Hand-over after the visit to the garden-centre chain

They want one-handed bypass pruning shears for live stems, sold under their own label to keen home gardeners. Volume is 100,000 a year.

**Cutting.** Everyday work is a 7 mm stem, which takes about 450 N at the edge. That must need no more than 170 N from the hand, taken 100 mm behind the pivot. The open jaws must also admit a 20 mm green stem. A strong user peaks at 300 N at the same place, and nothing may stay bent.

**Handling.** Fully open, the handles may measure at most 115 mm over the outside at that place. They must open by themselves, and working against this may cost the hand no more than 25 N. The end of a cut must not jar the hand or pinch fingers. The thumb of the working hand must be able to lock the shears shut and free them.

**Size.** Shut, they go into the chain's existing belt pouch: 240 mm long, 80 mm wide, 36 mm thick inside. Mass at most 310 g.

**Upkeep.** The service counters carry 13 mm spanners and No. 2 cross-head drivers. With these they want to take up wear between the blades in steps no coarser than 0.04 mm. The setting must not drift in use.

**Surroundings.** Rain, sap, soil and grit; the owner wipes and oils them now and then.

**Price.** About 30 euros on the shelf, so the works cost should stay under 6.50 euros, packed.

**Maker.** A mid-sized hand-tool firm with forging, presses, machining, a foundry, heat treatment, plastics and rubber moulding, welding and paint. Platers, spring makers, powder-metal firms, wood turners and fastener stockists are within reach.

**Design reasoning**

**What the hand can give**

I start from the 170 N. The return spring takes a share of it, say 18 N, so about 152 N is left for cutting. At 100 mm that is 15.2 N·m, and 450 N at the edge may then sit no further than 34 mm from the pivot. The throat therefore has to take a small stem close to the pivot. With the jaws fully open, a concave edge of 38 mm radius and a convex blade edge of 65 mm radius let a 7 mm stem in to about 29 mm from the pivot, and a 20 mm stem to about 47 mm. Closing pushes a stem outward until the edge bites, so how far it slips has to be tested.

A geared or linked pair of handles would halve the force, but the handles would have to swing twice as far. With a plain pivot, 32 degrees opens a mouth of 25 mm. The outer faces of the grips already stand 29 degrees apart when shut, so open they span 2 × 100 × sin 30.3° = 101 mm. At 64 degrees of swing that becomes about 145 mm, against 115 allowed. The plain pivot stays.

The worst case is the 300 N squeeze: 30 N·m about the pivot, 1000 N on a stem 30 mm out and 1300 N on the pivot itself.

**Two handles in one thickness**

The shoulders want to be thick, for stiffness and for the spring and stops between them: 18 mm on the blade side, 19 mm on the hook side. Laid one on the other they make 37 mm before any bolt head, and the pouch takes 36. So I halve them into each other at the pivot. Over bolt head and thread end the stack is 31.8 mm.

Forged steel handles would be stronger, but every seat, pocket and spring peg would be an extra operation. The cost aim decides for pressure die casting in aluminium A380, which gives these in one shot. It asks for 2 degrees of draft, more in the pockets, and even walls. I core the shoulders from behind and cast 3 mm grooves into both faces of the shanks, down to a 4.5 mm web. Soft TPE grips, moulded over the handles, fill those grooves and are held by them.

Under its grip, 44 mm behind the pivot, the blade handle is an oval of about 13 × 13 mm. Its section modulus is about 215 mm³, so 300 N × 56 mm gives 78 MPa, against a yield of 160. The steps where the handles are halved are worse. I round their feet with 5 mm on the hook and 3.5 mm on the blade handle, and estimate 125 to 155 MPa there and at the holes.

**Steel where it cuts**

An aluminium hook edge rubbing on a hardened blade would soon wear, so the hook carries a separate counter blade in hardened steel. Tool steel O1 for the blade, at about 58 HRC, and C45 for the counter blade would cost less, but with only phosphate and oil on them they would rust if put away wet. Both are therefore of the hardenable stainless steel X46Cr13, at about 55 HRC, blanked from 3 mm strip and ground to 2.6 mm. The blade has a 23 degree bevel. Behind a 2.5 mm land the counter blade's face falls away at 4 degrees, as room for sap. The blade's face rises toward the hook by 0.11 mm at the tip, so that the edges rub as the crossing point runs out.

A screw alone won't drive the blade. At 25.6 mm from the pivot it would have to hold 1170 N, and an M4 clamped with 4 kN holds roughly 600 N by friction. A 5 mm grooved pin, 17 mm out, takes the drive: 1765 N on 5 × 5.4 mm of aluminium is 65 MPa. The M4 countersunk screw only keeps the blade down. The counter blade has a 4 mm pin near the throat and two 3 mm rivets at the heel. Taken about the rivets, the pin sees 300 × 106 / 40.5 = 785 N, or 53 MPa on 4 × 3.7 mm of aluminium.

**A pivot that stays set**

The bolt must not turn with the blade, or cutting will unwind the nut. Its square neck sits in a broached hole in the hook handle. Nut, cover plate and lock all move with that handle, and only the blade half turns, on a hardened bush pressed into its casting. The bolt's 7.94 mm journal is carried by that bush and by the counter blade's ground bore. The journal ends 0.8 mm short of the hook handle and the bush 0.8 mm short of the counter blade, so the nut can draw the jaws together.

A nylon-insert nut would hold by friction only and gives no countable steps. I use a nut with 20 teeth and a small toothed segment screwed down beside it. With an M6 × 1 thread a tooth would be 0.05 mm, too coarse without half steps; M6 × 0.5 makes it 0.025 mm. The segment's teeth lie a quarter pitch off its middle, so turning it over gives half steps.

**Opening, stopping, latching**

The spring sits 39.5 mm behind the pivot. It works from 39 mm long when open to 15.4 mm at the hard stop, at 1.2 N/mm. A plain coil 10 mm across needs 1 mm wire and 11 turns for that, and at 47 N it runs at 8 × 47 × 9 / π = 1080 MPa, too much for long life. A bought double volute spring telescopes to 12 mm solid. Its ends grip cast pegs.

A cast lug in a notch of the counter blade stops the opening. At the end of a cut the blade handle meets a rubber bumper, and 3 degrees later two cast pads: 1333 N on about 50 mm², or 27 MPa. The shanks' grips are then still about 10 mm apart.

A catch at the handle ends is out of the thumb's reach, so the latch sits on the blade handle's shoulder with its thumb crown about 43 mm behind the pivot. Its nose swings in behind a step in the cover plate's rim, edge against edge. The price is a short lever: the spring's 45 N × 39.5 mm over 10.5 mm puts 170 N on the nose. A wave washer under the latch holds it in either position.

**Making and assembling**

Blade, counter blade, cover plate and segment are stamped; the latch is stamped and pressed. Pivot bolt and latch screw are cold headed with rolled threads, the bush is turned and ground, the nut sintered and the bumper moulded in NBR. Pins, rivets, washer, spring and the two M4 screws are catalogue parts. The three small screws have locking patches.

The grips go on first. The counter blade is lined up on a mandrel through its bore and the square, then pinned and riveted, and the bumper is pushed in. The other handle gets bush, blade, pin and screw. The halves are laid together, and the bolt comes through from behind. Plate, nut, segment and locking screw follow, then washer, latch and latch screw, and the spring last.

**Against the brief**

- Pouch: met, 214 × 67 × 32 mm in 240 × 80 × 36 mm.
- Mass: met on paper. I count on 250 g, and it may come to 275 g; 310 is allowed.
- 7 mm stem: to be tested. Cut 30 mm out, it asks 450 × 30 / 100 = 135 N plus at most 19 N of spring, so 154 N; it may slip less than 4 mm further out before 170 N is passed.
- 20 mm stem: it goes in. At 47 mm, 450 N already asks 212 N plus the spring, so this size is for soft green wood only.
- 300 N peak: to be tested. The margin at the handle steps is thin: up to 155 MPa, by estimate, against a yield of 160. Before release the stress there must be worked out on the full shape, and the steps thickened if it comes out higher.
- Span: met, 101 mm against 115; it grows to about 124 mm at the handle tips.
- Spring at the hand: met, 7 N open and 19 N at the stop, with 25 N allowed. Whether that always opens the jaws against their rubbing edges is to be tested.
- Jar: to be tested. Pinching: not met. At the front rims of the grips the gap closes to under 2 mm, which could nip skin. Before release the grips need a soft guard, tried in the hand, that keeps fingers out of this gap, and from between the shoulders and stop pads just ahead of it, through the whole swing and leaves the latch free.
- Thumb latch: about 4 N expected while the hand squeezes the handles to unload the nose, to be tested. It holds the spring, not a tug: pulling the latched handles apart dents the nose from an estimated 55 N. That stays open: either the latch is made of a hardened steel, or the chain agrees that holding the spring is enough. The chain has still to be asked.
- Wear take-up: met, 0.025 mm a tooth where 0.04 is the limit, with the 13 mm spanner and No. 2 driver. Scatter of the castings may use an estimated 0.67 mm of the 0.8 mm of travel, which leaves 0.13 mm for wear in the worst pair. The wear to expect has still to be worked out; if it is more, the castings' seats must be machined. The lock against drift is positive.
- Weather: to be tested. The jaws' X46Cr13 has about 13% chromium, against the 10.5% from which a steel counts as stainless, so they don't live by their oil alone as O1 and C45 would; left in wet soil or sap they may still spot. Before release their edge life must be tested, and so must the zinc on the pins, rivets and screw and the painted aluminium that touch them. The pivot bolt, bush and wave washer still have only phosphate and oil and will rust if put away wet; whether pivot and latch then stay free must be tested too, and if they don't, these three must be made of stainless steel.
- Cost: not costed. Die casting and the catalogue parts serve it; the stainless jaws give some of that back. Pieces, tooling at 100,000 a year, assembly and packing must be added up against the 6.50 euros before release.

The model doesn't have the soft guard on its grips yet.

design.py (build123d, millimetres) builds the pieces and their assembly, and ends with product, the parts list, where each made piece names the folder of its shop programs. Its other words: bodies: what moves as one, the first standing still; joins: how the copies of a body hold; joints: a tree, each at 0 in the pose drawn; after: joints that move first; holds_by: the pair that keeps a setting, or hand, or load; flexible: thin and springy; stops: copies that meet at the end of a range; springs: their two ends; order: each copy with the way it comes from, and how far; show: about six seconds of the product at work; stands: false if it is held, hung or bolted down; set: formed after fitting; bends: pressed aside as the other moves; in_place: wound, tied or threaded where it sits; yearly: how many are made in a year; spec: the ratings, loads, sizes and flows of such a product.

FILE: design.py
"""Bypass pruning shears, shut and latched.

Pieces are drawn with x across, y toward the jaws and z toward the nut. Places count from the pivot, heights from
the middle plane of the handles. An outline is a list of corners (x, y, radius).
"""
from functools import cache
from math import radians, tan

from build123d import *


# The stack on the pivot, and the swings
BLADE_HALF, HOOK_HALF = 9, 9.5  # half the thickness of each handle's shoulder
JAW_T, PLATE_T, SHEET_T, PLAY = 2.6, 2.5, 1.5, 0.01  # the nut is eased half a tooth from tight
BLADE_SEAT = -2
BLADE_FACE = BLADE_SEAT + JAW_T
COUNTER_FACE = BLADE_FACE + PLAY
HOOK_SEAT = COUNTER_FACE + JAW_T
PLATE_FACE = HOOK_HALF + PLATE_T
OPENING, SQUEEZE, LATCH_SWING = 32, 3, 30  # degrees; the bumper gives by SQUEEZE before the shoulders meet

# Handles
HOOK_HEAD = [(-14.5, -8.5, 14), (0, -16.5, 4.5), (0, -26, 3), (4.5, -31, 2), (27, -26, 2), (16, -7, 50), (12, 8, 18),
             (1.5, 16.5, 18), (-8, 45.5, 39), (13, 65, 2.5), (10.5, 69.5, 2.5), (-15.5, 54, 44), (-15.5, 23, 25),
             (-13, 10, 60)]
BLADE_HEAD = [(-14.5, -3, 12), (-29, -23, 2), (-6.5, -30, 2), (-2, -26.5, 2), (-2, -13.5, 8),
              (13, -11.5, 8), (13, 30, 5.5), (3, 30, 5.5), (-14.5, 6, 14)]  # seat and nose behind the blade
HOOK_STEP = [(-40, -30, 6), (8, -16, 16), (40, 15.5, 6), (40, 100, 6), (-40, 100, 6)]  # room for the jaws
BLADE_STEP = [(-39, 33, 6), (-10, -17.4, 4.5), (40, -25, 6), (40, 100, 6), (-39, 100, 6)]
HOOK_NECK_R, BLADE_NECK_R = 5, 3.5  # at the foot of each step, where the handles bend most
HOOK_POCKET = [(10, -16.5, 2), (10, -24.5, 2), (22.5, -22, 2), (15.5, -11, 2)]  # cored from behind
BLADE_POCKET = [(-24, -19.5, 2), (-13.5, -22.5, 2), (-17.5, -11.5, 2)]
POCKET_FLOOR, POCKET_DRAFT, ROOT_R = 2, 4, 0.8
DRAFT, EDGE_R = 2, 1.5
WEB, GROOVE_W, FLANK = 4.5, 3, 5.2  # narrow grooves core the shanks from both faces and key the grips
LUG_ANGLE, LUG_TIP, LUG_ROOT, LUG_W, LUG_H, LUG_R = 230, 10, 20.5, 7, 2 * JAW_T - 0.4, 0.5  # limits the opening

# Grips, from the collar's rim to the tip: left edge, right edge, thickness
HOOK_GRIP = [((0.5, -28.5), (26.5, -23), 21.5), ((5, -33.5), (29, -28), 21), ((7.5, -39), (25.5, -36.5), 19.5),
             ((6, -46), (22.5, -45), 18.5), ((5, -56), (21, -56), 18), ((5.5, -72), (22, -69), 17.5),
             ((6.5, -88), (22.5, -83), 17.5), ((6.5, -103), (21.5, -101), 17.5), ((4, -121), (18.5, -122), 17),
             ((2, -132), (16, -132), 16), ((3, -137.5), (13.5, -137.5), 12.5), ((7.5, -142), (9.5, -142), 3)]
BLADE_GRIP = [((-28.5, -20), (-2, -28.5), 20.5), ((-32, -25.5), (-8.5, -33), 20), ((-28, -33), (-8.5, -38), 18.5),
              ((-24.5, -42), (-8, -46), 17), ((-25, -53), (-8.5, -57), 16.5), ((-24, -64), (-9, -68), 16),
              ((-25.5, -79), (-10, -82), 16), ((-25.5, -89), (-11.5, -95), 16), ((-28.5, -102), (-15, -109), 15.5),
              ((-31.5, -116), (-19.5, -120.5), 14.5), ((-35.5, -125), (-25, -129), 13.5),
              ((-38, -133), (-29.5, -135), 11), ((-37, -139.5), (-35, -139.5), 3)]
GRIP_WALL, COLLAR_STEP, GRIP_STEPS = 2, 0.3, 30
COLLAR_ROUND, GRIP_ROUND = 0.3, 0.85  # corner radius, as a share of half the section

# Jaws
HEEL_R, CORNER_R, LUG_PLAY = 15, 0.8, LUG_R + 0.1  # the heels
THROAT_R, THROAT_FROM, THROAT_TO, THROAT_BEVEL, THROAT_LIP = 38, 115, 200, 60, 0.3  # the counter blade's concave edge
COUNTER_JAW = [(-14, 5, 0), (13.5, 6, 0), (2.5, 17.5, 18), (-8.5, 50.5, THROAT_R), (19.5, 68, 2), (18, 72, 2),
               (-14.5, 63, 44), (-17, 26, 26), (-13, 12, 26)]
THROAT_LAND, RELIEF_W, RELIEF = 2.5, 14, 4  # behind a land its face falls away, as room for sap
BLADE_BACK = [(-20, 0, 0), (HEEL_R, 0, 0), (14, 20, 200), (14, 80, 0), (-20, 80, 0)]
EDGE_CENTRE, EDGE_RADIUS, EDGE_FROM, EDGE_TO = (55, 17), 65, 125, 180  # arc of the cutting edge
BEVEL, LAND = 23, 0.01
# The set: past its heel the blade's face rises toward the hook, 0.11 at the tip. The jaws spring apart by what the
# play doesn't give, so their edges rub; they are drawn unsprung, one into the other
SET_ANGLE = 0.12
BLADE_SCREW_AT, SUNK = (7.5, 24.5), 0.15

# A grooved pin drives each jaw, and two rivets under the cover plate hold the counter blade
BLADE_PIN_AT, BLADE_PIN_D, BLADE_PIN_L = (0, 17), 5, 8
HOOK_PIN_AT, HOOK_PIN_D, HOOK_PIN_L, HOOK_PIN_DEPTH = (-6, 46.5), 4, 6, 4
PIN_TIGHT, PIN_LEAD = 0.04, 0.3
RIVETS, RIVET_D, RIVET_HOLE, RIVET_HEAD = [(-6, 6), (6, 6)], 3, 3.1, 5.5
TAIL_D, TAIL_H, WELL_D, WELL_FLOOR = 4.5, 1.3, 5.6, HOOK_HALF - 2  # the upset tail, and the well that sinks it

# Bush and bolt
PIVOT_D, FIT, BUSH_D, BUSH_TIGHT, BUSH_LEAD, THRUST_D, THRUST_T = 8, 0.04, 11, 0.04, 0.3, 15, 1
TAKE_UP = 0.8  # the steps of bush and bolt end short of the next piece, so that the nut can draw the jaws together
JOURNAL_PLAY = 0.06  # the coats and the bush's press fit take half of it
BUSH_L, BUSH_SEAT_L = BLADE_HALF + BLADE_FACE - TAKE_UP, BLADE_HALF + BLADE_SEAT - TAKE_UP  # from under the flange
SQUARE, SQUARE_R, THREAD, PITCH = 6.5, 1, 6, 0.5
JOURNAL_D, NECK = PIVOT_D - JOURNAL_PLAY, SQUARE - 0.15  # bush and counter blade carry the journal; the neck only keys it
JOURNAL_L = THRUST_T + BLADE_HALF + BLADE_FACE + JAW_T - TAKE_UP
NECK_END, BOLT_L, BOLT_FILLET, TIP_R = 18, 29, 0.3, 0.8
BOLT_HEAD = [(0, -2.8, 0), (4, -2.8, 12), (THRUST_D / 2, -1.4, 0.6), (THRUST_D / 2, 0, 0.3)]
PLATE_BORE = THREAD + 0.2

# Nut, cover plate and locking segment
NUT_TEETH, TOOTH_TIP, TOOTH_ROOT, TOOTH_R, TOOTH_H = 20, 11.2, 9.4, 0.6, 1.6
TOOTH_ANGLE = 360 / NUT_TEETH
FLANGE_D, FLANGE_H, TOOTH_BEVEL, NUT_D, NUT_H, NUT_EDGE, NUT_BLEND = 18.6, 2.3, 1.1, 17, 6, 1.7, 0.7
NUT_FLATS = 13  # for an ISO 272 spanner
PLATE = [(-14, -7.5, 1.3), (-6.5, -7.5, 1.3), (-4, -12.5, 3), (14.5, -25, 5), (20.5, -20.5, 5),
         (8.5, 12.5, 12.4), (-11.5, 12.5, 12.4)]
LOCK_ANGLE, LOCK_R, SEGMENT_W = -51, 22, 11
SEGMENT_SKEW = -TOOTH_ANGLE / 4  # of its teeth: turned over, the segment locks the nut half a tooth further on
NUT_ANGLE = LOCK_ANGLE + SEGMENT_SKEW + 2 * TOOTH_ANGLE
SEGMENT_BORE, TOOTH_PLAY = 5, 0.03  # the bore is wide, so that the segment can be pushed into mesh

# M4 screws: pan head to ISO 7045, countersunk head to DIN 965, No. 2 cross recess
SCREW_D, SCREW_PITCH, SCREW_CLEAR, SINK_HEAD, SINK_H, PAN_H = 4, 0.7, 4.5, 7.5, 2.2, 3.1
SINK_D = SCREW_D + 2 * (SINK_H + SUNK)
PAN_HEAD = [(0, -PAN_H, 0), (3, -PAN_H, 1.5), (4, -1.6, 1.5), (4, 0, 0.2)]
CROSS_SPAN, CROSS_W, CROSS_DEPTH = 4.4, 1, 1.9  # straight flanks
BLADE_SCREW_L, LOCK_SCREW_L, LATCH_SCREW_L = 8, 10, 12

# Latch, drawn about its screw. Its flat nose bears on the cover plate on both sides of the line through the screw
LATCH_AT = (-10.5, -22.6)
LATCH = [(1.5, 15, 0.8), (-5, 15, 1), (-11, -1, 60), (-6.5, -26.5, 3.2), (0, -26.5, 3.2), (1, -6, 2), (5.5, -3, 5),
         (5.5, 1.7, 5)]
CROWN_AT, CROWN_H, CROWN_ACROSS, CROWN_ALONG, CROWN_BLEND = (-3.5, -20), 2.2, 5.2, 36, 4  # place, height and radii
# A tab hangs into the corner of the blade handle's step, whose walls stop the latch both ways
TAB_ANGLE, TAB_INSIDE, TAB_W, TAB_H, TAB_R = 52, 7, 3, 3.5, 1.2
WASHER_D, WASHER_T, WASHER_FREE, WASHER_GAP = 12, 0.4, 1.2, 0.8  # 45 N, which asks 4 N of the thumb
BOSS_D, BOSS_FACE = WASHER_D + 0.4, BLADE_HALF + 0.7
SHOULDER_D, LATCH_THREAD, LATCH_PITCH, CORE_MOUTH, CORE_TIP = 7.2, 5, 0.8, 5.6, 4.7
LATCH_HEAD = [(0, -PAN_H, 0), (3.3, -PAN_H, 1.5), (4.5, -1.6, 1.5), (4.5, 0, 0.2)]
LATCH_Z, SHOULDER_L, LATCH_BORE = BOSS_FACE + WASHER_GAP, WASHER_GAP + SHEET_T, SHOULDER_D + 0.2

# Spring: its end turns grip the pegs, on seats that lie sunk in the grips
SPRING_AT, SPRING_SLANT, SPRING_D, TONGUE_W = (-0.5, -39.5), -3, 10, 7.5
SPRING_L, SPRING_TURNS, STRIP, STAGGER, SEAT_D, PEG_L = 17.5, 5, 0.4, 0.6, 10, 6.5
PEG_D = SPRING_D - 2 * (SPRING_TURNS + 1) * STRIP

# Closing stop: a pad on each shoulder. The bumper stands in a cup in the hook's pad, and gives a fifth of its height
STOP_AT, STOP_W, STOP_H, STOP_CROWN = (-1.5, -22.5), 9, 12, 80
BUMPER_D, BUMPER_H, CUP_MOUTH, CUP_FLOOR = 6, 5.5, 7.4, 6.6
STEM_HOLE, STEM_L, BARB_D, BARB_PITCH = 3.8, 4, 4.5, 1.6

UP = (Align.CENTER, Align.CENTER, Align.MIN)


def turned(x, y, angle):
    return tuple(Vector(x, y).rotate(Axis.Z, angle))[:2]


LOCK_AT = turned(LOCK_R, 0, LOCK_ANGLE)
SPRING_PLANE = Plane(SPRING_AT, x_dir=(0, 0, 1), z_dir=turned(1, 0, SPRING_SLANT))
STOP_PLANE = Plane(STOP_AT, x_dir=(0, 0, 1), z_dir=(1, 0, 0))


def outline(corners):
    with BuildSketch() as shape:
        with BuildLine():
            FilletPolyline([c[:2] for c in corners], radius=[c[2] for c in corners], close=True)
        make_face()
    return shape.face()


def drafted(corners, start, end, angle, radius):
    """An outline drawn from one height to another; it narrows on the way, and its far edges are round."""
    with BuildPart() as block:
        extrude(outline(corners), abs(end - start))
        draft(block.faces().sort_by(Axis.Z)[1:-1], Plane.XY, angle)
        fillet(block.edges().group_by(Axis.Z)[-1], radius)
    return Pos(0, 0, start) * (block.part if end > start else block.part.mirror(Plane.XY))


def upright(centre, angle):
    """A plane through a centre: its x points outward at an angle, its y toward the nut."""
    return Plane(centre, x_dir=turned(1, 0, angle), z_dir=turned(0, -1, angle))


def lug_room(first, last, play=0):
    """Outline of what the lug sweeps between two angles."""
    half, tip = LUG_W / 2 + play, LUG_TIP - play
    corners = [(tip, -half, first), (LUG_ROOT, -half, first), (LUG_ROOT, half, last), (tip, half, last)]
    return [(*turned(x, y, LUG_ANGLE + angle), 1.2) for x, y, angle in corners]


def stations(rows):
    """A grip's left and right edge at even steps below the collar; z is half its thickness."""
    rails = [Edge.make_spline([(*row[side], row[2] / 2) for row in rows[1:]]) for side in (0, 1)]
    return [[rail @ (k / GRIP_STEPS) for rail in rails] for k in range(GRIP_STEPS + 1)]


def grip_section(left, right, roundness, inset):
    """A rounded section with draft from the middle plane."""
    middle, across = (left + right) / 2, Vector(right.X - left.X, right.Y - left.Y)
    w, h = across.length / 2 - inset, middle.Z - inset
    top, r = w - h * tan(radians(DRAFT)), roundness * min(w, h)
    plane = Plane((middle.X, middle.Y), x_dir=across, z_dir=(across.Y, -across.X))
    return plane * outline([(w, 0, 0), (top, h, r), (-top, h, r), (-w, 0, 0), (-top, -h, r), (top, -h, r)])


def grip_body(rows, inset=0):
    """Collar and grip as a solid or, with an inset, the shank inside them."""
    rim, steps = [Vector(*edge, rows[0][2] / 2) for edge in rows[0][:2]], stations(rows)
    with BuildPart() as body:
        loft([grip_section(*edges, COLLAR_ROUND, inset + COLLAR_STEP) for edges in (rim, steps[0])])
        loft([grip_section(*edges, GRIP_ROUND - (GRIP_ROUND - COLLAR_ROUND) * 0.75**k, inset)
              for k, edges in enumerate(steps[:-1] if inset else steps)])
    return body.part


def groove(points):
    """Outline of a groove through points."""
    line, steps = Edge.make_spline(points), [k / (len(points) - 1) for k in range(len(points))]
    rim = [line @ t + (line % t).rotate(Axis.Z, 90 * way) * GROOVE_W / 2 for way in (-1, 1) for t in steps[::-way]]
    return [(p.X, p.Y, GROOVE_W / 2 - 0.1) for p in rim]


def grooves(rows):
    """One groove across the wide end of a shank, and one along its middle."""
    (left, right), *steps = [[Vector(p.X, p.Y) for p in edges] for edges in stations(rows)]
    flank = (right - left).normalized() * FLANK
    return groove([left + flank, right - flank]), groove([(a + b) / 2 for a, b in steps[:-2:3]])


def stop_pad(side):
    """The blade handle's pad is crowned, for draft; the hook handle's is hollowed to bear on it all over."""
    with BuildPart() as pad:
        with BuildSketch(STOP_PLANE):
            SlotOverall(STOP_H, STOP_W)
        extrude(amount=4, both=True)
        with Locations(Rot(0, 0, SQUEEZE if side > 0 else 0) * Pos(STOP_AT) * Pos(-STOP_CROWN, 0)):
            Cylinder(STOP_CROWN, 2 * STOP_W, rotation=(90, 0, 0), mode=Mode.SUBTRACT if side > 0 else Mode.INTERSECT)
    return pad.part


def shoulder(head, half, side):
    """A handle's head at full thickness, with spring seat, peg and stop pad. side: 1 for the hook, -1 for the blade."""
    seat = SPRING_PLANE.offset(side * SPRING_L / 2)
    with BuildPart() as block:
        with BuildSketch(seat):
            Circle(PEG_D / 2)
        extrude(amount=-side * PEG_L)
        fillet(block.edges().filter_by(GeomType.CIRCLE).sort_by_distance(SPRING_AT)[0], 1.8)
        with BuildSketch(seat):
            Circle(SEAT_D / 2)
        extrude(amount=side * 2 * GRIP_WALL)
        add([drafted(head, 0, z, DRAFT, EDGE_R) for z in (half, -half)])
        add(stop_pad(side))
    return block.part


def spring_room():
    with BuildPart(SPRING_PLANE) as room:
        Cylinder(SEAT_D / 2 - 0.2, SPRING_L)
    return room.part


def bumper_room():
    with BuildPart(STOP_PLANE) as room:
        Cone(CUP_MOUTH / 2, CUP_FLOOR / 2, BUMPER_H, align=UP)
        with Locations((0, 0, BUMPER_H)):
            Cone(STEM_HOLE / 2 + 0.1, STEM_HOLE / 2 - 0.1, STEM_L + 0.5, align=UP)
    return room.part


def hook_room():
    return drafted(HOOK_STEP, -HOOK_HALF - 1, HOOK_SEAT, DRAFT, HOOK_NECK_R)


def blade_room():
    return drafted(BLADE_STEP, HOOK_HALF + 1, BLADE_SEAT, DRAFT, BLADE_NECK_R)


def pocket_room(pocket, half):
    return drafted(pocket, -half, POCKET_FLOOR, POCKET_DRAFT, ROOT_R)


def latch_core():
    with BuildPart() as core:  # behind the latch screw's thread
        with Locations((*LATCH_AT, -BLADE_HALF)):
            Cone(CORE_MOUTH / 2, CORE_TIP / 2, BLADE_HALF, align=UP)
    return core.part


def casting(head, half, pocket, rows, side):
    """What both handles have: a head, a cored shoulder, a spring peg and a grooved shank."""
    with BuildPart() as handle:
        add(grip_body(rows, GRIP_WALL))
        add(shoulder(head, half, side))
        add(pocket_room(pocket, half), mode=Mode.SUBTRACT)
        add([drafted(rim, way * half, way * WEB / 2, POCKET_DRAFT, ROOT_R) for rim in grooves(rows) for way in (1, -1)],
            mode=Mode.SUBTRACT)
    return handle.part


@cache
def hook_casting():
    with BuildPart() as handle:
        add(casting(HOOK_HEAD, HOOK_HALF, HOOK_POCKET, HOOK_GRIP, 1))
        add([hook_room(), bumper_room()], mode=Mode.SUBTRACT)
        with Locations([(x, y, WELL_FLOOR) for x, y in RIVETS]):
            Cone(WELL_D / 2 - 0.25, WELL_D / 2, HOOK_HALF - WELL_FLOOR, align=UP, mode=Mode.SUBTRACT)
    return handle.part


@cache
def blade_casting():
    with BuildPart() as handle:
        add(casting(BLADE_HEAD, BLADE_HALF, BLADE_POCKET, BLADE_GRIP, -1))
        with Locations((*LATCH_AT, BOSS_FACE - 2)):
            Cylinder(BOSS_D / 2, 2, align=UP)
        add([blade_room(), latch_core()], mode=Mode.SUBTRACT)
        add(drafted(lug_room(0, 0), BLADE_SEAT, BLADE_SEAT + LUG_H, DRAFT, LUG_R))
        fillet(handle.edges(Select.NEW), LUG_R)
    return handle.part


def make_hook_handle():
    with BuildPart() as handle:
        add(hook_casting())
        with BuildSketch():
            RectangleRounded(SQUARE, SQUARE, SQUARE_R)
        extrude(amount=HOOK_HALF, mode=Mode.SUBTRACT)
        with Locations(LOCK_AT):
            Hole(SCREW_D / 2)
        with Locations(RIVETS):
            Hole(RIVET_HOLE / 2)
        with Locations((*HOOK_PIN_AT, HOOK_SEAT)):
            Cylinder(HOOK_PIN_D / 2, HOOK_PIN_DEPTH, align=UP, mode=Mode.SUBTRACT)
            with Locations((0, 0, HOOK_PIN_DEPTH)):  # the drill's point
                Cone(HOOK_PIN_D / 2, 0, 0.3 * HOOK_PIN_D, align=UP, mode=Mode.SUBTRACT)
    return handle.part


def make_blade_handle():
    with BuildPart() as handle:
        add(blade_casting())
        Hole(BUSH_D / 2)
        with Locations(BLADE_SCREW_AT):
            Hole(SCREW_D / 2)
        with Locations(BLADE_PIN_AT):
            Hole(BLADE_PIN_D / 2)
        with Locations(LATCH_AT):
            Hole(LATCH_THREAD / 2)
    return handle.part


def make_hook_grip():
    with BuildPart() as grip:
        add(grip_body(HOOK_GRIP))
        add([hook_casting(), spring_room()], mode=Mode.SUBTRACT)
    return grip.part


def make_blade_grip():
    with BuildPart() as grip:
        add(grip_body(BLADE_GRIP))
        add([blade_casting(), spring_room()], mode=Mode.SUBTRACT)
        with Locations((*LATCH_AT, BLADE_HALF)):
            Cylinder(BOSS_D / 2, GRIP_WALL, align=UP, mode=Mode.SUBTRACT)
    return grip.part


def heeled(jaw, room, notch):
    """A jaw with its round heel, trimmed to the flat seat in its handle and notched for the lug."""
    seat = room.faces().filter_by(Plane.XY).sort_by(SortBy.AREA)[0]
    with BuildSketch() as blank:
        add(jaw)
        Circle(HEEL_R)
        add(Pos(0, 0, -seat.center().Z) * seat, mode=Mode.INTERSECT)
        add(outline(notch), mode=Mode.SUBTRACT)
        rim = blank.wire().order_edges()
        sharp = [edge @ 0 for k, edge in enumerate(rim) if (rim[k - 1] % 1).get_angle(edge % 0) > 10]
        fillet([blank.vertices().sort_by_distance(corner)[0] for corner in sharp], CORNER_R)
    return blank.face()


def blade_outline():
    with BuildSketch() as jaw:
        with Locations(EDGE_CENTRE):
            Circle(EDGE_RADIUS)
        add(outline(BLADE_BACK), mode=Mode.INTERSECT)
    return heeled(jaw.face(), blade_room(), lug_room(0, 0, LUG_PLAY))


def ground_off(centre, first, last, section):
    """What a wheel takes off along an arc between two angles; the section's corners are (radius, height)."""
    with BuildPart() as waste:
        with BuildSketch(upright(centre, first)):
            Polygon(*section, align=None)
        revolve(axis=Axis(centre, (0, 0, 1)), revolution_arc=last - first)
    return waste.part


def make_blade():
    start, top = EDGE_RADIUS - (JAW_T - LAND) / tan(radians(BEVEL)), 2 * JAW_T
    end = start + top / tan(radians(BEVEL))
    bevel = ground_off(EDGE_CENTRE, EDGE_FROM, EDGE_TO, [(2 * start - end, -top), (end, -top), (end, top)])
    with BuildPart() as blade:
        extrude(blade_outline(), top)
        with BuildSketch(Plane.YZ):
            with Locations((HEEL_R, JAW_T)):
                Polygon((-60, 0), (0, 0), turned(60, 0, SET_ANGLE), (60, top), (-60, top), align=None)
        extrude(amount=30, both=True, mode=Mode.SUBTRACT)
        add(bevel.rotate(Axis((0, HEEL_R, JAW_T), (1, 0, 0)), SET_ANGLE), mode=Mode.SUBTRACT)
        Hole(BUSH_D / 2)
        with Locations(BLADE_PIN_AT):
            Hole(BLADE_PIN_D / 2)
        with Locations((*BLADE_SCREW_AT, JAW_T)):
            CounterSinkHole(SCREW_CLEAR / 2, SINK_D / 2, counter_sink_angle=90)
    return blade.part

def counter_outline():
    return heeled(outline(COUNTER_JAW), hook_room(), lug_room(-OPENING, 3 * SQUEEZE))


def throat_centre():
    arcs = outline(COUNTER_JAW).edges().filter_by(GeomType.CIRCLE)
    return min(arcs, key=lambda arc: abs(arc.radius - THROAT_R)).arc_center

def make_counter_blade():
    lean, back = JAW_T / tan(radians(THROAT_BEVEL)), THROAT_R + THROAT_LAND
    bevel = [(THROAT_R + x, THROAT_LIP + z) for x, z in ((-lean, -JAW_T), (lean, JAW_T), (-lean, JAW_T))]
    relief = [(back, 0), (back + RELIEF_W, 0), (back + RELIEF_W, RELIEF_W * tan(radians(RELIEF)))]
    with BuildPart() as counter:
        extrude(counter_outline(), JAW_T)
        add([ground_off(throat_centre(), THROAT_FROM, THROAT_TO, section) for section in (bevel, relief)], mode=Mode.SUBTRACT)
        Hole(PIVOT_D / 2)
        with Locations(HOOK_PIN_AT):
            Hole(HOOK_PIN_D / 2)
        with Locations([Plane(rivet, z_dir=(0, 0, -1)) for rivet in RIVETS]):
            CounterSinkHole(RIVET_HOLE / 2, RIVET_HEAD / 2 + SUNK, counter_sink_angle=90)
    return counter.part


def grooved_pin(d, length):
    with BuildPart() as pin:  # its three ridges are drawn as an even oversize
        Cylinder((d + PIN_TIGHT) / 2, length, align=UP)
        chamfer(pin.edges().filter_by(GeomType.CIRCLE), PIN_LEAD)
    return pin.part


def make_blade_pin():
    return grooved_pin(BLADE_PIN_D, BLADE_PIN_L)


def make_hook_pin():
    return grooved_pin(HOOK_PIN_D, HOOK_PIN_L)


def make_rivet():
    grip, shank = WELL_FLOOR - COUNTER_FACE - SUNK, RIVET_HOLE / 2
    with BuildPart() as rivet:  # as set: the shank fills its hole
        with BuildSketch(Plane.XZ):
            add(outline([(0, 0, 0), (RIVET_HEAD / 2, 0, 0), (shank, RIVET_HEAD / 2 - shank, 0), (shank, grip, 0),
                         (TAIL_D / 2, grip, 0), (TAIL_D / 2, grip + TAIL_H, 0.6), (0, grip + TAIL_H, 0)]))
        revolve()
    return rivet.part


def make_bush():
    with BuildPart() as bush:  # pressed into the handle up to its flange; its nose centres the blade
        Cylinder((BUSH_D - FIT) / 2, BUSH_L, align=UP)
        Cylinder((BUSH_D + BUSH_TIGHT) / 2, BUSH_SEAT_L, align=UP)
        with Locations((0, 0, -THRUST_T)):
            Cylinder(THRUST_D / 2, THRUST_T, align=UP)
        chamfer(bush.edges().sort_by(Axis.Z)[-1], BUSH_LEAD)
        with Locations(Plane((0, 0, -THRUST_T), z_dir=(0, 0, -1))):  # clears the fillet under the bolt's head
            CounterSinkHole(PIVOT_D / 2, PIVOT_D / 2 + BUSH_LEAD, counter_sink_angle=90)
    return bush.part


def rolled_end(d, pitch, start, end):
    """Outline of a rolled thread, from a shoulder over its run-out to a rounded tip."""
    core = (d - 0.65 * pitch) / 2
    return [(core, start, 0), (core, start + 1.5 * pitch, 0), (d / 2, start + 1.5 * pitch, 0), (d / 2, end, TIP_R), (0, end, 0)]


def make_pivot_bolt():
    with BuildPart() as bolt:
        with BuildSketch(Plane.XZ):
            add(outline([*BOLT_HEAD, (JOURNAL_D / 2, 0, BOLT_FILLET), (JOURNAL_D / 2, NECK_END, 0),
                         *rolled_end(THREAD, PITCH, NECK_END, BOLT_L)]))
        revolve()
        with BuildSketch(Plane.XY.offset(JOURNAL_L)):
            Circle(PIVOT_D)
            Rectangle(NECK, NECK, mode=Mode.SUBTRACT)
        extrude(amount=NECK_END - JOURNAL_L, mode=Mode.SUBTRACT)
    return bolt.part


def make_cover_plate():
    with BuildPart() as plate:
        extrude(outline(PLATE), PLATE_T)
        Hole(PLATE_BORE / 2)
        with Locations(LOCK_AT):
            Hole(SCREW_CLEAR / 2)
    return plate.part


def teeth(steps, play=0, skew=0):
    """Outline of the nut's teeth, half a pitch a step; even steps are gaps."""
    return [(*turned((TOOTH_TIP if k % 2 else TOOTH_ROOT) + play, 0, skew + k * TOOTH_ANGLE / 2), TOOTH_R) for k in steps]


def nut_boss():
    with BuildSketch() as boss:
        Circle(NUT_D / 2)
        Rectangle(NUT_FLATS, NUT_D + 1, mode=Mode.INTERSECT)
        fillet(boss.vertices(), 2.5)
    return boss.face()


def make_toothed_nut(bore=THREAD):
    gear = outline(teeth(range(2 * NUT_TEETH)))
    with BuildPart() as nut:
        with BuildSketch():
            offset(nut_boss(), -0.2)  # a land for the rim of the punch
        extrude(amount=NUT_H)
        fillet(nut.edges().group_by(Axis.Z)[-1], NUT_EDGE)
        extrude(nut_boss(), NUT_H - NUT_EDGE + 0.3)
        with Locations((0, 0, TOOTH_H)):
            Cone(FLANGE_D / 2 + TOOTH_BEVEL, FLANGE_D / 2, FLANGE_H - TOOTH_H, align=UP)
        fillet(nut.faces().filter_by(Plane.XY).sort_by_distance((NUT_D / 2, 0, FLANGE_H))[0].inner_wires().edges(), NUT_BLEND)
        extrude(gear, NUT_H, mode=Mode.INTERSECT)
        extrude(gear, TOOTH_H)
        Hole(bore / 2)
    return nut.part


def segment_outline():
    half, rack = SEGMENT_W / 2, teeth(range(3, -4, -1), TOOTH_PLAY, SEGMENT_SKEW)
    return outline([*rack, (LOCK_R + half, -half, half - 0.2), (LOCK_R + half, half, half - 0.2)])


def make_locking_segment():
    with BuildPart() as segment:
        extrude(segment_outline(), SHEET_T)
        with Locations((LOCK_R, 0)):
            Hole(SEGMENT_BORE / 2)
    return segment.part


def crown_form(lift):
    """All that lies under the latch's underside (lift 0) or under its face (lift SHEET_T)."""
    with BuildPart() as form:
        with BuildSketch(Plane.XY.offset(CROWN_H - CROWN_ALONG)):
            with Locations(Location((CROWN_AT[0], CROWN_AT[1] + CROWN_ALONG - CROWN_ACROSS), -90)):
                Circle(CROWN_ACROSS + lift)
        revolve(axis=Axis((*CROWN_AT, CROWN_H - CROWN_ALONG), (1, 0, 0)), revolution_arc=180)
        with Locations((*CROWN_AT, lift - CROWN_ALONG)):
            Box(50, 100, 2 * CROWN_ALONG)
        fillet(form.faces().filter_by(GeomType.TORUS).edges(), CROWN_BLEND - lift)
    return form.part


def latch_outline(reach):
    """The latch from above, with its tab out to a reach from the screw."""
    half = TAB_W / 2
    tab = [(5.3, -half, 0.6), (reach, -half, 0), (reach, half, 0), (3, half, SHEET_T / 2)]
    return outline([*LATCH, *((*turned(x, y, TAB_ANGLE), radius) for x, y, radius in tab)])


def make_latch():
    root, outside = TAB_INSIDE - TAB_R, TAB_INSIDE + SHEET_T
    with BuildPart() as latch:
        add(crown_form(SHEET_T))
        add(crown_form(0), mode=Mode.SUBTRACT)
        extrude(latch_outline(root), 2 * CROWN_H + SHEET_T, both=True, mode=Mode.INTERSECT)
        with BuildSketch(upright((0, 0), TAB_ANGLE)):
            add(outline([(0, 0, 0), (TAB_INSIDE, 0, TAB_R), (TAB_INSIDE, -TAB_H, 0), (outside, -TAB_H, 0),
                         (outside, SHEET_T, TAB_R + SHEET_T), (0, SHEET_T, 0)]))
        extrude(amount=TAB_W / 2, both=True)
        Hole(LATCH_BORE / 2)
    return latch.part


def cross():
    tip, half = CROSS_SPAN / 2, CROSS_W / 2
    wing = [(CROSS_W, -1.3 * half), (tip, -0.7 * half), (tip, 0.7 * half), (CROSS_W, 1.3 * half)]
    return [turned(x, y, angle) for angle in range(0, 360, 90) for x, y in wing]


def screw(profile):
    """A cross-recess screw from its half outline, which counts from the bearing face toward the tip."""
    with BuildPart() as part:
        with BuildSketch(Plane.XZ.rotated((180, 0, 0))):
            add(outline(profile))
        revolve()
        with BuildSketch(Plane.XY.offset(-profile[0][1])):
            Polygon(*cross(), align=None)
        extrude(amount=-CROSS_DEPTH, mode=Mode.SUBTRACT)
    return part.part


def make_latch_screw():
    """A pan-head shoulder screw with an M5 thread."""
    return screw([*LATCH_HEAD, (SHOULDER_D / 2, 0, 0), (SHOULDER_D / 2, SHOULDER_L, 0),
                  *rolled_end(LATCH_THREAD, LATCH_PITCH, SHOULDER_L, LATCH_SCREW_L)])


def make_locking_screw():
    return screw([*PAN_HEAD, (SCREW_D / 2, 0, 0), (SCREW_D / 2, LOCK_SCREW_L, 0.5), (0, LOCK_SCREW_L, 0)])


def make_blade_screw():
    return screw([(0, 0, 0), (SINK_HEAD / 2, 0, 0), (SINK_HEAD / 2, SINK_H - (SINK_HEAD - SCREW_D) / 2, 0),
                  (SCREW_D / 2, SINK_H, 0), (SCREW_D / 2, BLADE_SCREW_L, 0.5), (0, BLADE_SCREW_L, 0)])


def make_wave_washer():
    rim, rise = WASHER_D / 2 + 0.1, WASHER_GAP - WASHER_T
    with BuildPart() as washer:  # as fitted, squeezed from its free height
        with BuildSketch(Plane.XZ):
            with BuildLine():
                for lift in (0, WASHER_T):
                    ThreePointArc((-rim, lift), (0, lift + rise), (rim, lift))
                for x in (-rim, rim):
                    Line((x, 0), (x, WASHER_T))
            make_face()
        extrude(amount=rim, both=True)
        Cylinder(WASHER_D / 2, 4 * WASHER_GAP, mode=Mode.INTERSECT)
        Hole(LATCH_BORE / 2)
    return washer.part


def make_volute_spring():
    with BuildPart() as spring:  # its turns are drawn as sleeves
        with BuildSketch(Plane.YZ):  # the strip ends in a tapering tongue round the middle
            with Locations((0, SPRING_L / 2)):
                Trapezoid(TONGUE_W, SPRING_D, 82, rotation=90)
        extrude(amount=SPRING_D, both=True)
        Cylinder(SPRING_D / 2, SPRING_L, arc_size=350, align=None, mode=Mode.INTERSECT)
        with Locations((0, 0, SPRING_L / 2)):
            for turn in range(1, SPRING_TURNS + 1):
                Cylinder(SPRING_D / 2 - turn * STRIP, SPRING_L - (SPRING_TURNS - turn) * STAGGER)
        Hole(PEG_D / 2)
    return spring.part


def make_bumper():
    stem = STEM_HOLE / 2 - 0.3
    barbs = [(r, STEM_L - BARB_PITCH * (k + along), 0) for k in (0, 1) for along, r in ((0, stem), (0.8, BARB_D / 2), (1, BARB_D / 2))]
    with BuildPart() as bumper:
        with BuildSketch(Plane.XZ):
            add(outline([(0, STEM_L, 0), *barbs, (stem, STEM_L - 2 * BARB_PITCH, 0), (stem, 0, 0),
                         (BUMPER_D / 2, 0, 0), (BUMPER_D / 2, -BUMPER_H, 1.5), (0, -BUMPER_H, 0)]))
        revolve()
    return bumper.part


STAND = Pos(0, 0, -HOOK_GRIP[-1][0][1]) * Rot(90, 0, 0)

if __name__ == "__main__":
    assembly = Compound(children=[
        STAND * make_hook_handle(),  # Hook handle-1
        STAND * make_hook_grip(),  # Hook grip-1
        STAND * Pos(0, 0, COUNTER_FACE) * make_counter_blade(),  # Counter blade-1
        STAND * Pos(*HOOK_PIN_AT, HOOK_SEAT + HOOK_PIN_DEPTH - HOOK_PIN_L) * make_hook_pin(),  # Hook pin-1
        *[STAND * Pos(x, y, COUNTER_FACE + SUNK) * make_rivet() for x, y in RIVETS],  # Rivet
        STAND * STOP_PLANE.offset(BUMPER_H).location * make_bumper(),  # Bumper-1
        STAND * make_blade_handle(),  # Blade handle-1
        STAND * make_blade_grip(),  # Blade grip-1
        STAND * Pos(0, 0, -BLADE_HALF) * make_bush(),  # Bush-1
        STAND * Pos(0, 0, BLADE_SEAT) * make_blade(),  # Blade-1
        STAND * Pos(*BLADE_PIN_AT, BLADE_FACE - 2 * SUNK - BLADE_PIN_L) * make_blade_pin(),  # Blade pin-1
        STAND * Pos(*BLADE_SCREW_AT, BLADE_FACE - SUNK) * make_blade_screw(),  # Blade screw-1
        STAND * Pos(0, 0, -BLADE_HALF - THRUST_T) * make_pivot_bolt(),  # Pivot bolt-1
        STAND * Pos(0, 0, HOOK_HALF) * make_cover_plate(),  # Cover plate-1
        STAND * Pos(0, 0, PLATE_FACE) * Rot(0, 0, NUT_ANGLE) * make_toothed_nut(),  # Toothed nut-1
        STAND * Pos(0, 0, PLATE_FACE) * Rot(0, 0, LOCK_ANGLE) * make_locking_segment(),  # Locking segment-1
        STAND * Pos(*LOCK_AT, PLATE_FACE + SHEET_T) * Rot(0, 0, 30) * make_locking_screw(),  # Locking screw-1
        STAND * Pos(*LATCH_AT, BOSS_FACE) * make_wave_washer(),  # Wave washer-1
        STAND * Pos(*LATCH_AT, LATCH_Z) * make_latch(),  # Latch-1
        STAND * Pos(*LATCH_AT, LATCH_Z + SHEET_T) * Rot(0, 0, -15) * make_latch_screw(),  # Latch screw-1
        STAND * SPRING_PLANE.offset(-SPRING_L / 2).location * make_volute_spring(),  # Volute spring-1
    ])


def at(*point):
    return list((STAND * Pos(*point)).position)


def thread(male, d, pitch, start, end, place=(0, 0)):
    return [{"male": male, "d": d, "pitch": pitch, "from": [*place, start], "to": [*place, end]}]


FRONT, BACK = [0, -1, 0], [0, 1, 0]
SILVER, BLACK = "#a9a5a3 paint", "black paint"
OILED = "blackened steel"  # black phosphate and oil
product = {
    "name": "Bypass pruning shears",
    "yearly": 100000,
    "pieces": {
        "Hook handle": {"folder": "hook_handle", "material": "aluminium A380", "finish": SILVER},
        "Blade handle": {"folder": "blade_handle", "material": "aluminium A380", "finish": SILVER,
                         "threads": thread(False, LATCH_THREAD, LATCH_PITCH, BOSS_FACE, 0, LATCH_AT)},
        "Hook grip": {"folder": "hook_grip", "material": "TPE", "finish": "black rubber"},
        "Blade grip": {"folder": "blade_grip", "material": "TPE", "finish": "black rubber"},
        "Blade": {"folder": "blade", "material": "stainless steel X46Cr13", "finish": "ground steel"},
        "Counter blade": {"folder": "counter_blade", "material": "stainless steel X46Cr13", "finish": "ground steel"},
        "Bush": {"folder": "bush", "material": "bearing steel 100Cr6", "finish": OILED},
        "Pivot bolt": {"folder": "pivot_bolt", "material": "bolt steel 23MnB4", "finish": OILED,
                       "threads": thread(True, THREAD, PITCH, NECK_END + 1.5 * PITCH, BOLT_L)},
        "Cover plate": {"folder": "cover_plate", "material": "steel C45", "finish": BLACK},
        "Toothed nut": {"folder": "toothed_nut", "material": "sintered steel", "finish": BLACK,
                        "threads": thread(False, THREAD, PITCH, 0, NUT_H)},
        "Locking segment": {"folder": "locking_segment", "material": "steel DC01", "finish": BLACK},
        "Latch": {"folder": "latch", "material": "steel DC01", "finish": BLACK},
        "Latch screw": {"folder": "latch_screw", "material": "bolt steel 23MnB4", "finish": "zinc steel",
                        "threads": thread(True, LATCH_THREAD, LATCH_PITCH, -SHOULDER_L - 1.5 * LATCH_PITCH, -LATCH_SCREW_L)},
        "Bumper": {"folder": "bumper", "material": "rubber NBR", "finish": "black rubber"},  # 90 Shore A
        "Blade screw": {"bought": f"countersunk screw with cross recess, DIN 965 M4x{BLADE_SCREW_L}, class 8.8",
                        "material": "steel", "finish": "zinc steel",
                        "threads": thread(True, SCREW_D, SCREW_PITCH, -SINK_H, -BLADE_SCREW_L)},
        "Locking screw": {"bought": f"ISO7045 M4x{LOCK_SCREW_L}", "finish": "zinc steel"},
        "Blade pin": {"bought": f"grooved pin DIN 1473 {BLADE_PIN_D}x{BLADE_PIN_L}", "material": "steel", "finish": "zinc steel"},
        "Hook pin": {"bought": f"grooved pin DIN 1473 {HOOK_PIN_D}x{HOOK_PIN_L}", "material": "steel", "finish": "zinc steel"},
        "Rivet": {"bought": f"solid rivet {RIVET_D}x10, 90 degree countersunk head",
                  "material": "steel", "finish": "zinc steel", "set": True},
        "Wave washer": {"bought": f"light wave spring washer {LATCH_BORE:g} x {WASHER_D} x {WASHER_T}, one bow, "
                                  f"free height {WASHER_FREE} mm, 45 N at {WASHER_GAP} mm",
                        "material": "spring steel", "finish": OILED, "flexible": True},
        "Volute spring": {"bought": "double volute spring for pruners 10 x 55, free length 55 mm, solid 12 mm, "
                                    "end bore 5 mm, 1.2 N/mm, 50 N",
                          "material": "spring steel", "finish": "nickel", "grams": 6},
    },
    "bodies": {
        "hook": ["Hook handle-1"],
        "blade": ["Blade handle-1", "Blade grip-1", "Bush-1", "Blade-1", "Blade pin-1", "Blade screw-1", "Wave washer-1",
                  "Latch screw-1"],
        "latch": ["Latch-1"],
    },
    # The three small screws also have a locking patch on their threads
    "joins": [["Hook grip-1", "Hook handle-1", "overmould"], ["Blade grip-1", "Blade handle-1", "overmould"],
              ["Rivet-1", "Hook handle-1", "stake"], ["Rivet-2", "Hook handle-1", "stake"],
              ["Hook pin-1", "Hook handle-1", "press"], ["Hook pin-1", "Counter blade-1", "press"],
              ["Blade pin-1", "Blade handle-1", "press"], ["Blade pin-1", "Blade-1", "press"],
              ["Bumper-1", "Hook handle-1", "press"], ["Bush-1", "Blade handle-1", "press"]],
    "joints": [
        {"name": "jaws", "type": "hinge", "on": "hook", "moves": "blade", "at": at(0, 0), "axis": BACK,
         "range": [-SQUEEZE, OPENING], "after": {"latch": LATCH_SWING}},
        {"name": "latch", "type": "hinge", "on": "blade", "moves": "latch", "at": at(*LATCH_AT, LATCH_Z), "axis": FRONT,
         "range": [0, LATCH_SWING], "holds_by": ["Wave washer-1", "Latch-1"]},
    ],
    "stops": [{"joint": "jaws", "at": -SQUEEZE, "between": ["Blade handle-1", "Hook handle-1"]},
              {"joint": "jaws", "at": OPENING, "between": ["Blade handle-1", "Counter blade-1"]},
              {"joint": "latch", "at": 0, "between": ["Latch-1", "Blade handle-1"]},
              {"joint": "latch", "at": LATCH_SWING, "between": ["Latch-1", "Blade handle-1"]}],
    "bends": [["Bumper-1", "Blade handle-1"]],
    "springs": [{"copy": "Volute spring-1", "from": ["blade", at(SPRING_PLANE.offset(-SPRING_L / 2).origin)],
                 "to": ["hook", at(SPRING_PLANE.offset(SPRING_L / 2).origin)]}],
    "order": [
        {"put": ["Hook handle-1"]},
        {"put": ["Hook grip-1"], "in_place": "poured"},  # injected round the handle
        {"put": ["Counter blade-1"], "from": BACK, "travel": 20},  # on a mandrel through its bore and the square
        {"put": ["Hook pin-1"], "from": BACK, "travel": 20},
        {"put": ["Rivet-1", "Rivet-2"], "from": BACK, "travel": 20},
        {"put": ["Bumper-1"], "from": [-1, 0, 0], "travel": 25},
        {"group": "blade half", "steps": [
            {"put": ["Blade handle-1"]},
            {"put": ["Blade grip-1"], "in_place": "poured"},  # injected round the handle
            {"put": ["Bush-1"], "from": BACK, "travel": 20},
            *({"put": [name], "from": FRONT, "travel": 20} for name in ("Blade-1", "Blade pin-1", "Blade screw-1"))]},
        {"put": ["@blade half"], "from": BACK, "travel": 25},
        {"put": ["Pivot bolt-1"], "from": BACK, "travel": 30},
        *({"put": [name], "from": FRONT, "travel": 20} for name in (
            "Cover plate-1", "Toothed nut-1", "Locking segment-1", "Locking screw-1", "Wave washer-1", "Latch-1", "Latch screw-1")),
        {"put": ["Volute spring-1"], "from": BACK, "travel": 20},  # squeezed onto the pegs with the jaws open
    ],
    "show": [{"move": {"jaws": -SQUEEZE / 2}, "seconds": 0.3}, {"move": {"latch": LATCH_SWING}, "seconds": 0.7},
             *2 * [{"move": {"jaws": OPENING}, "seconds": 1}, {"move": {"jaws": -SQUEEZE / 2}, "seconds": 1.1}],
             {"move": {"latch": 0}, "seconds": 0.7}, {"move": {"jaws": 0}, "seconds": 0.3}],
    "stands": False,
    "spec": {
        "size": [None, None, 215], "grams": 250,
        "work": [{"drive": "jaws", "by": "hand", "out": "jaws", "travel": 30, "newtons": 450 * 30}],  # a 7 mm stem, 30 mm out
        "loads": [{"joint": "jaws", "newtons": 300}],  # a strong hand's peak squeeze
    },
}
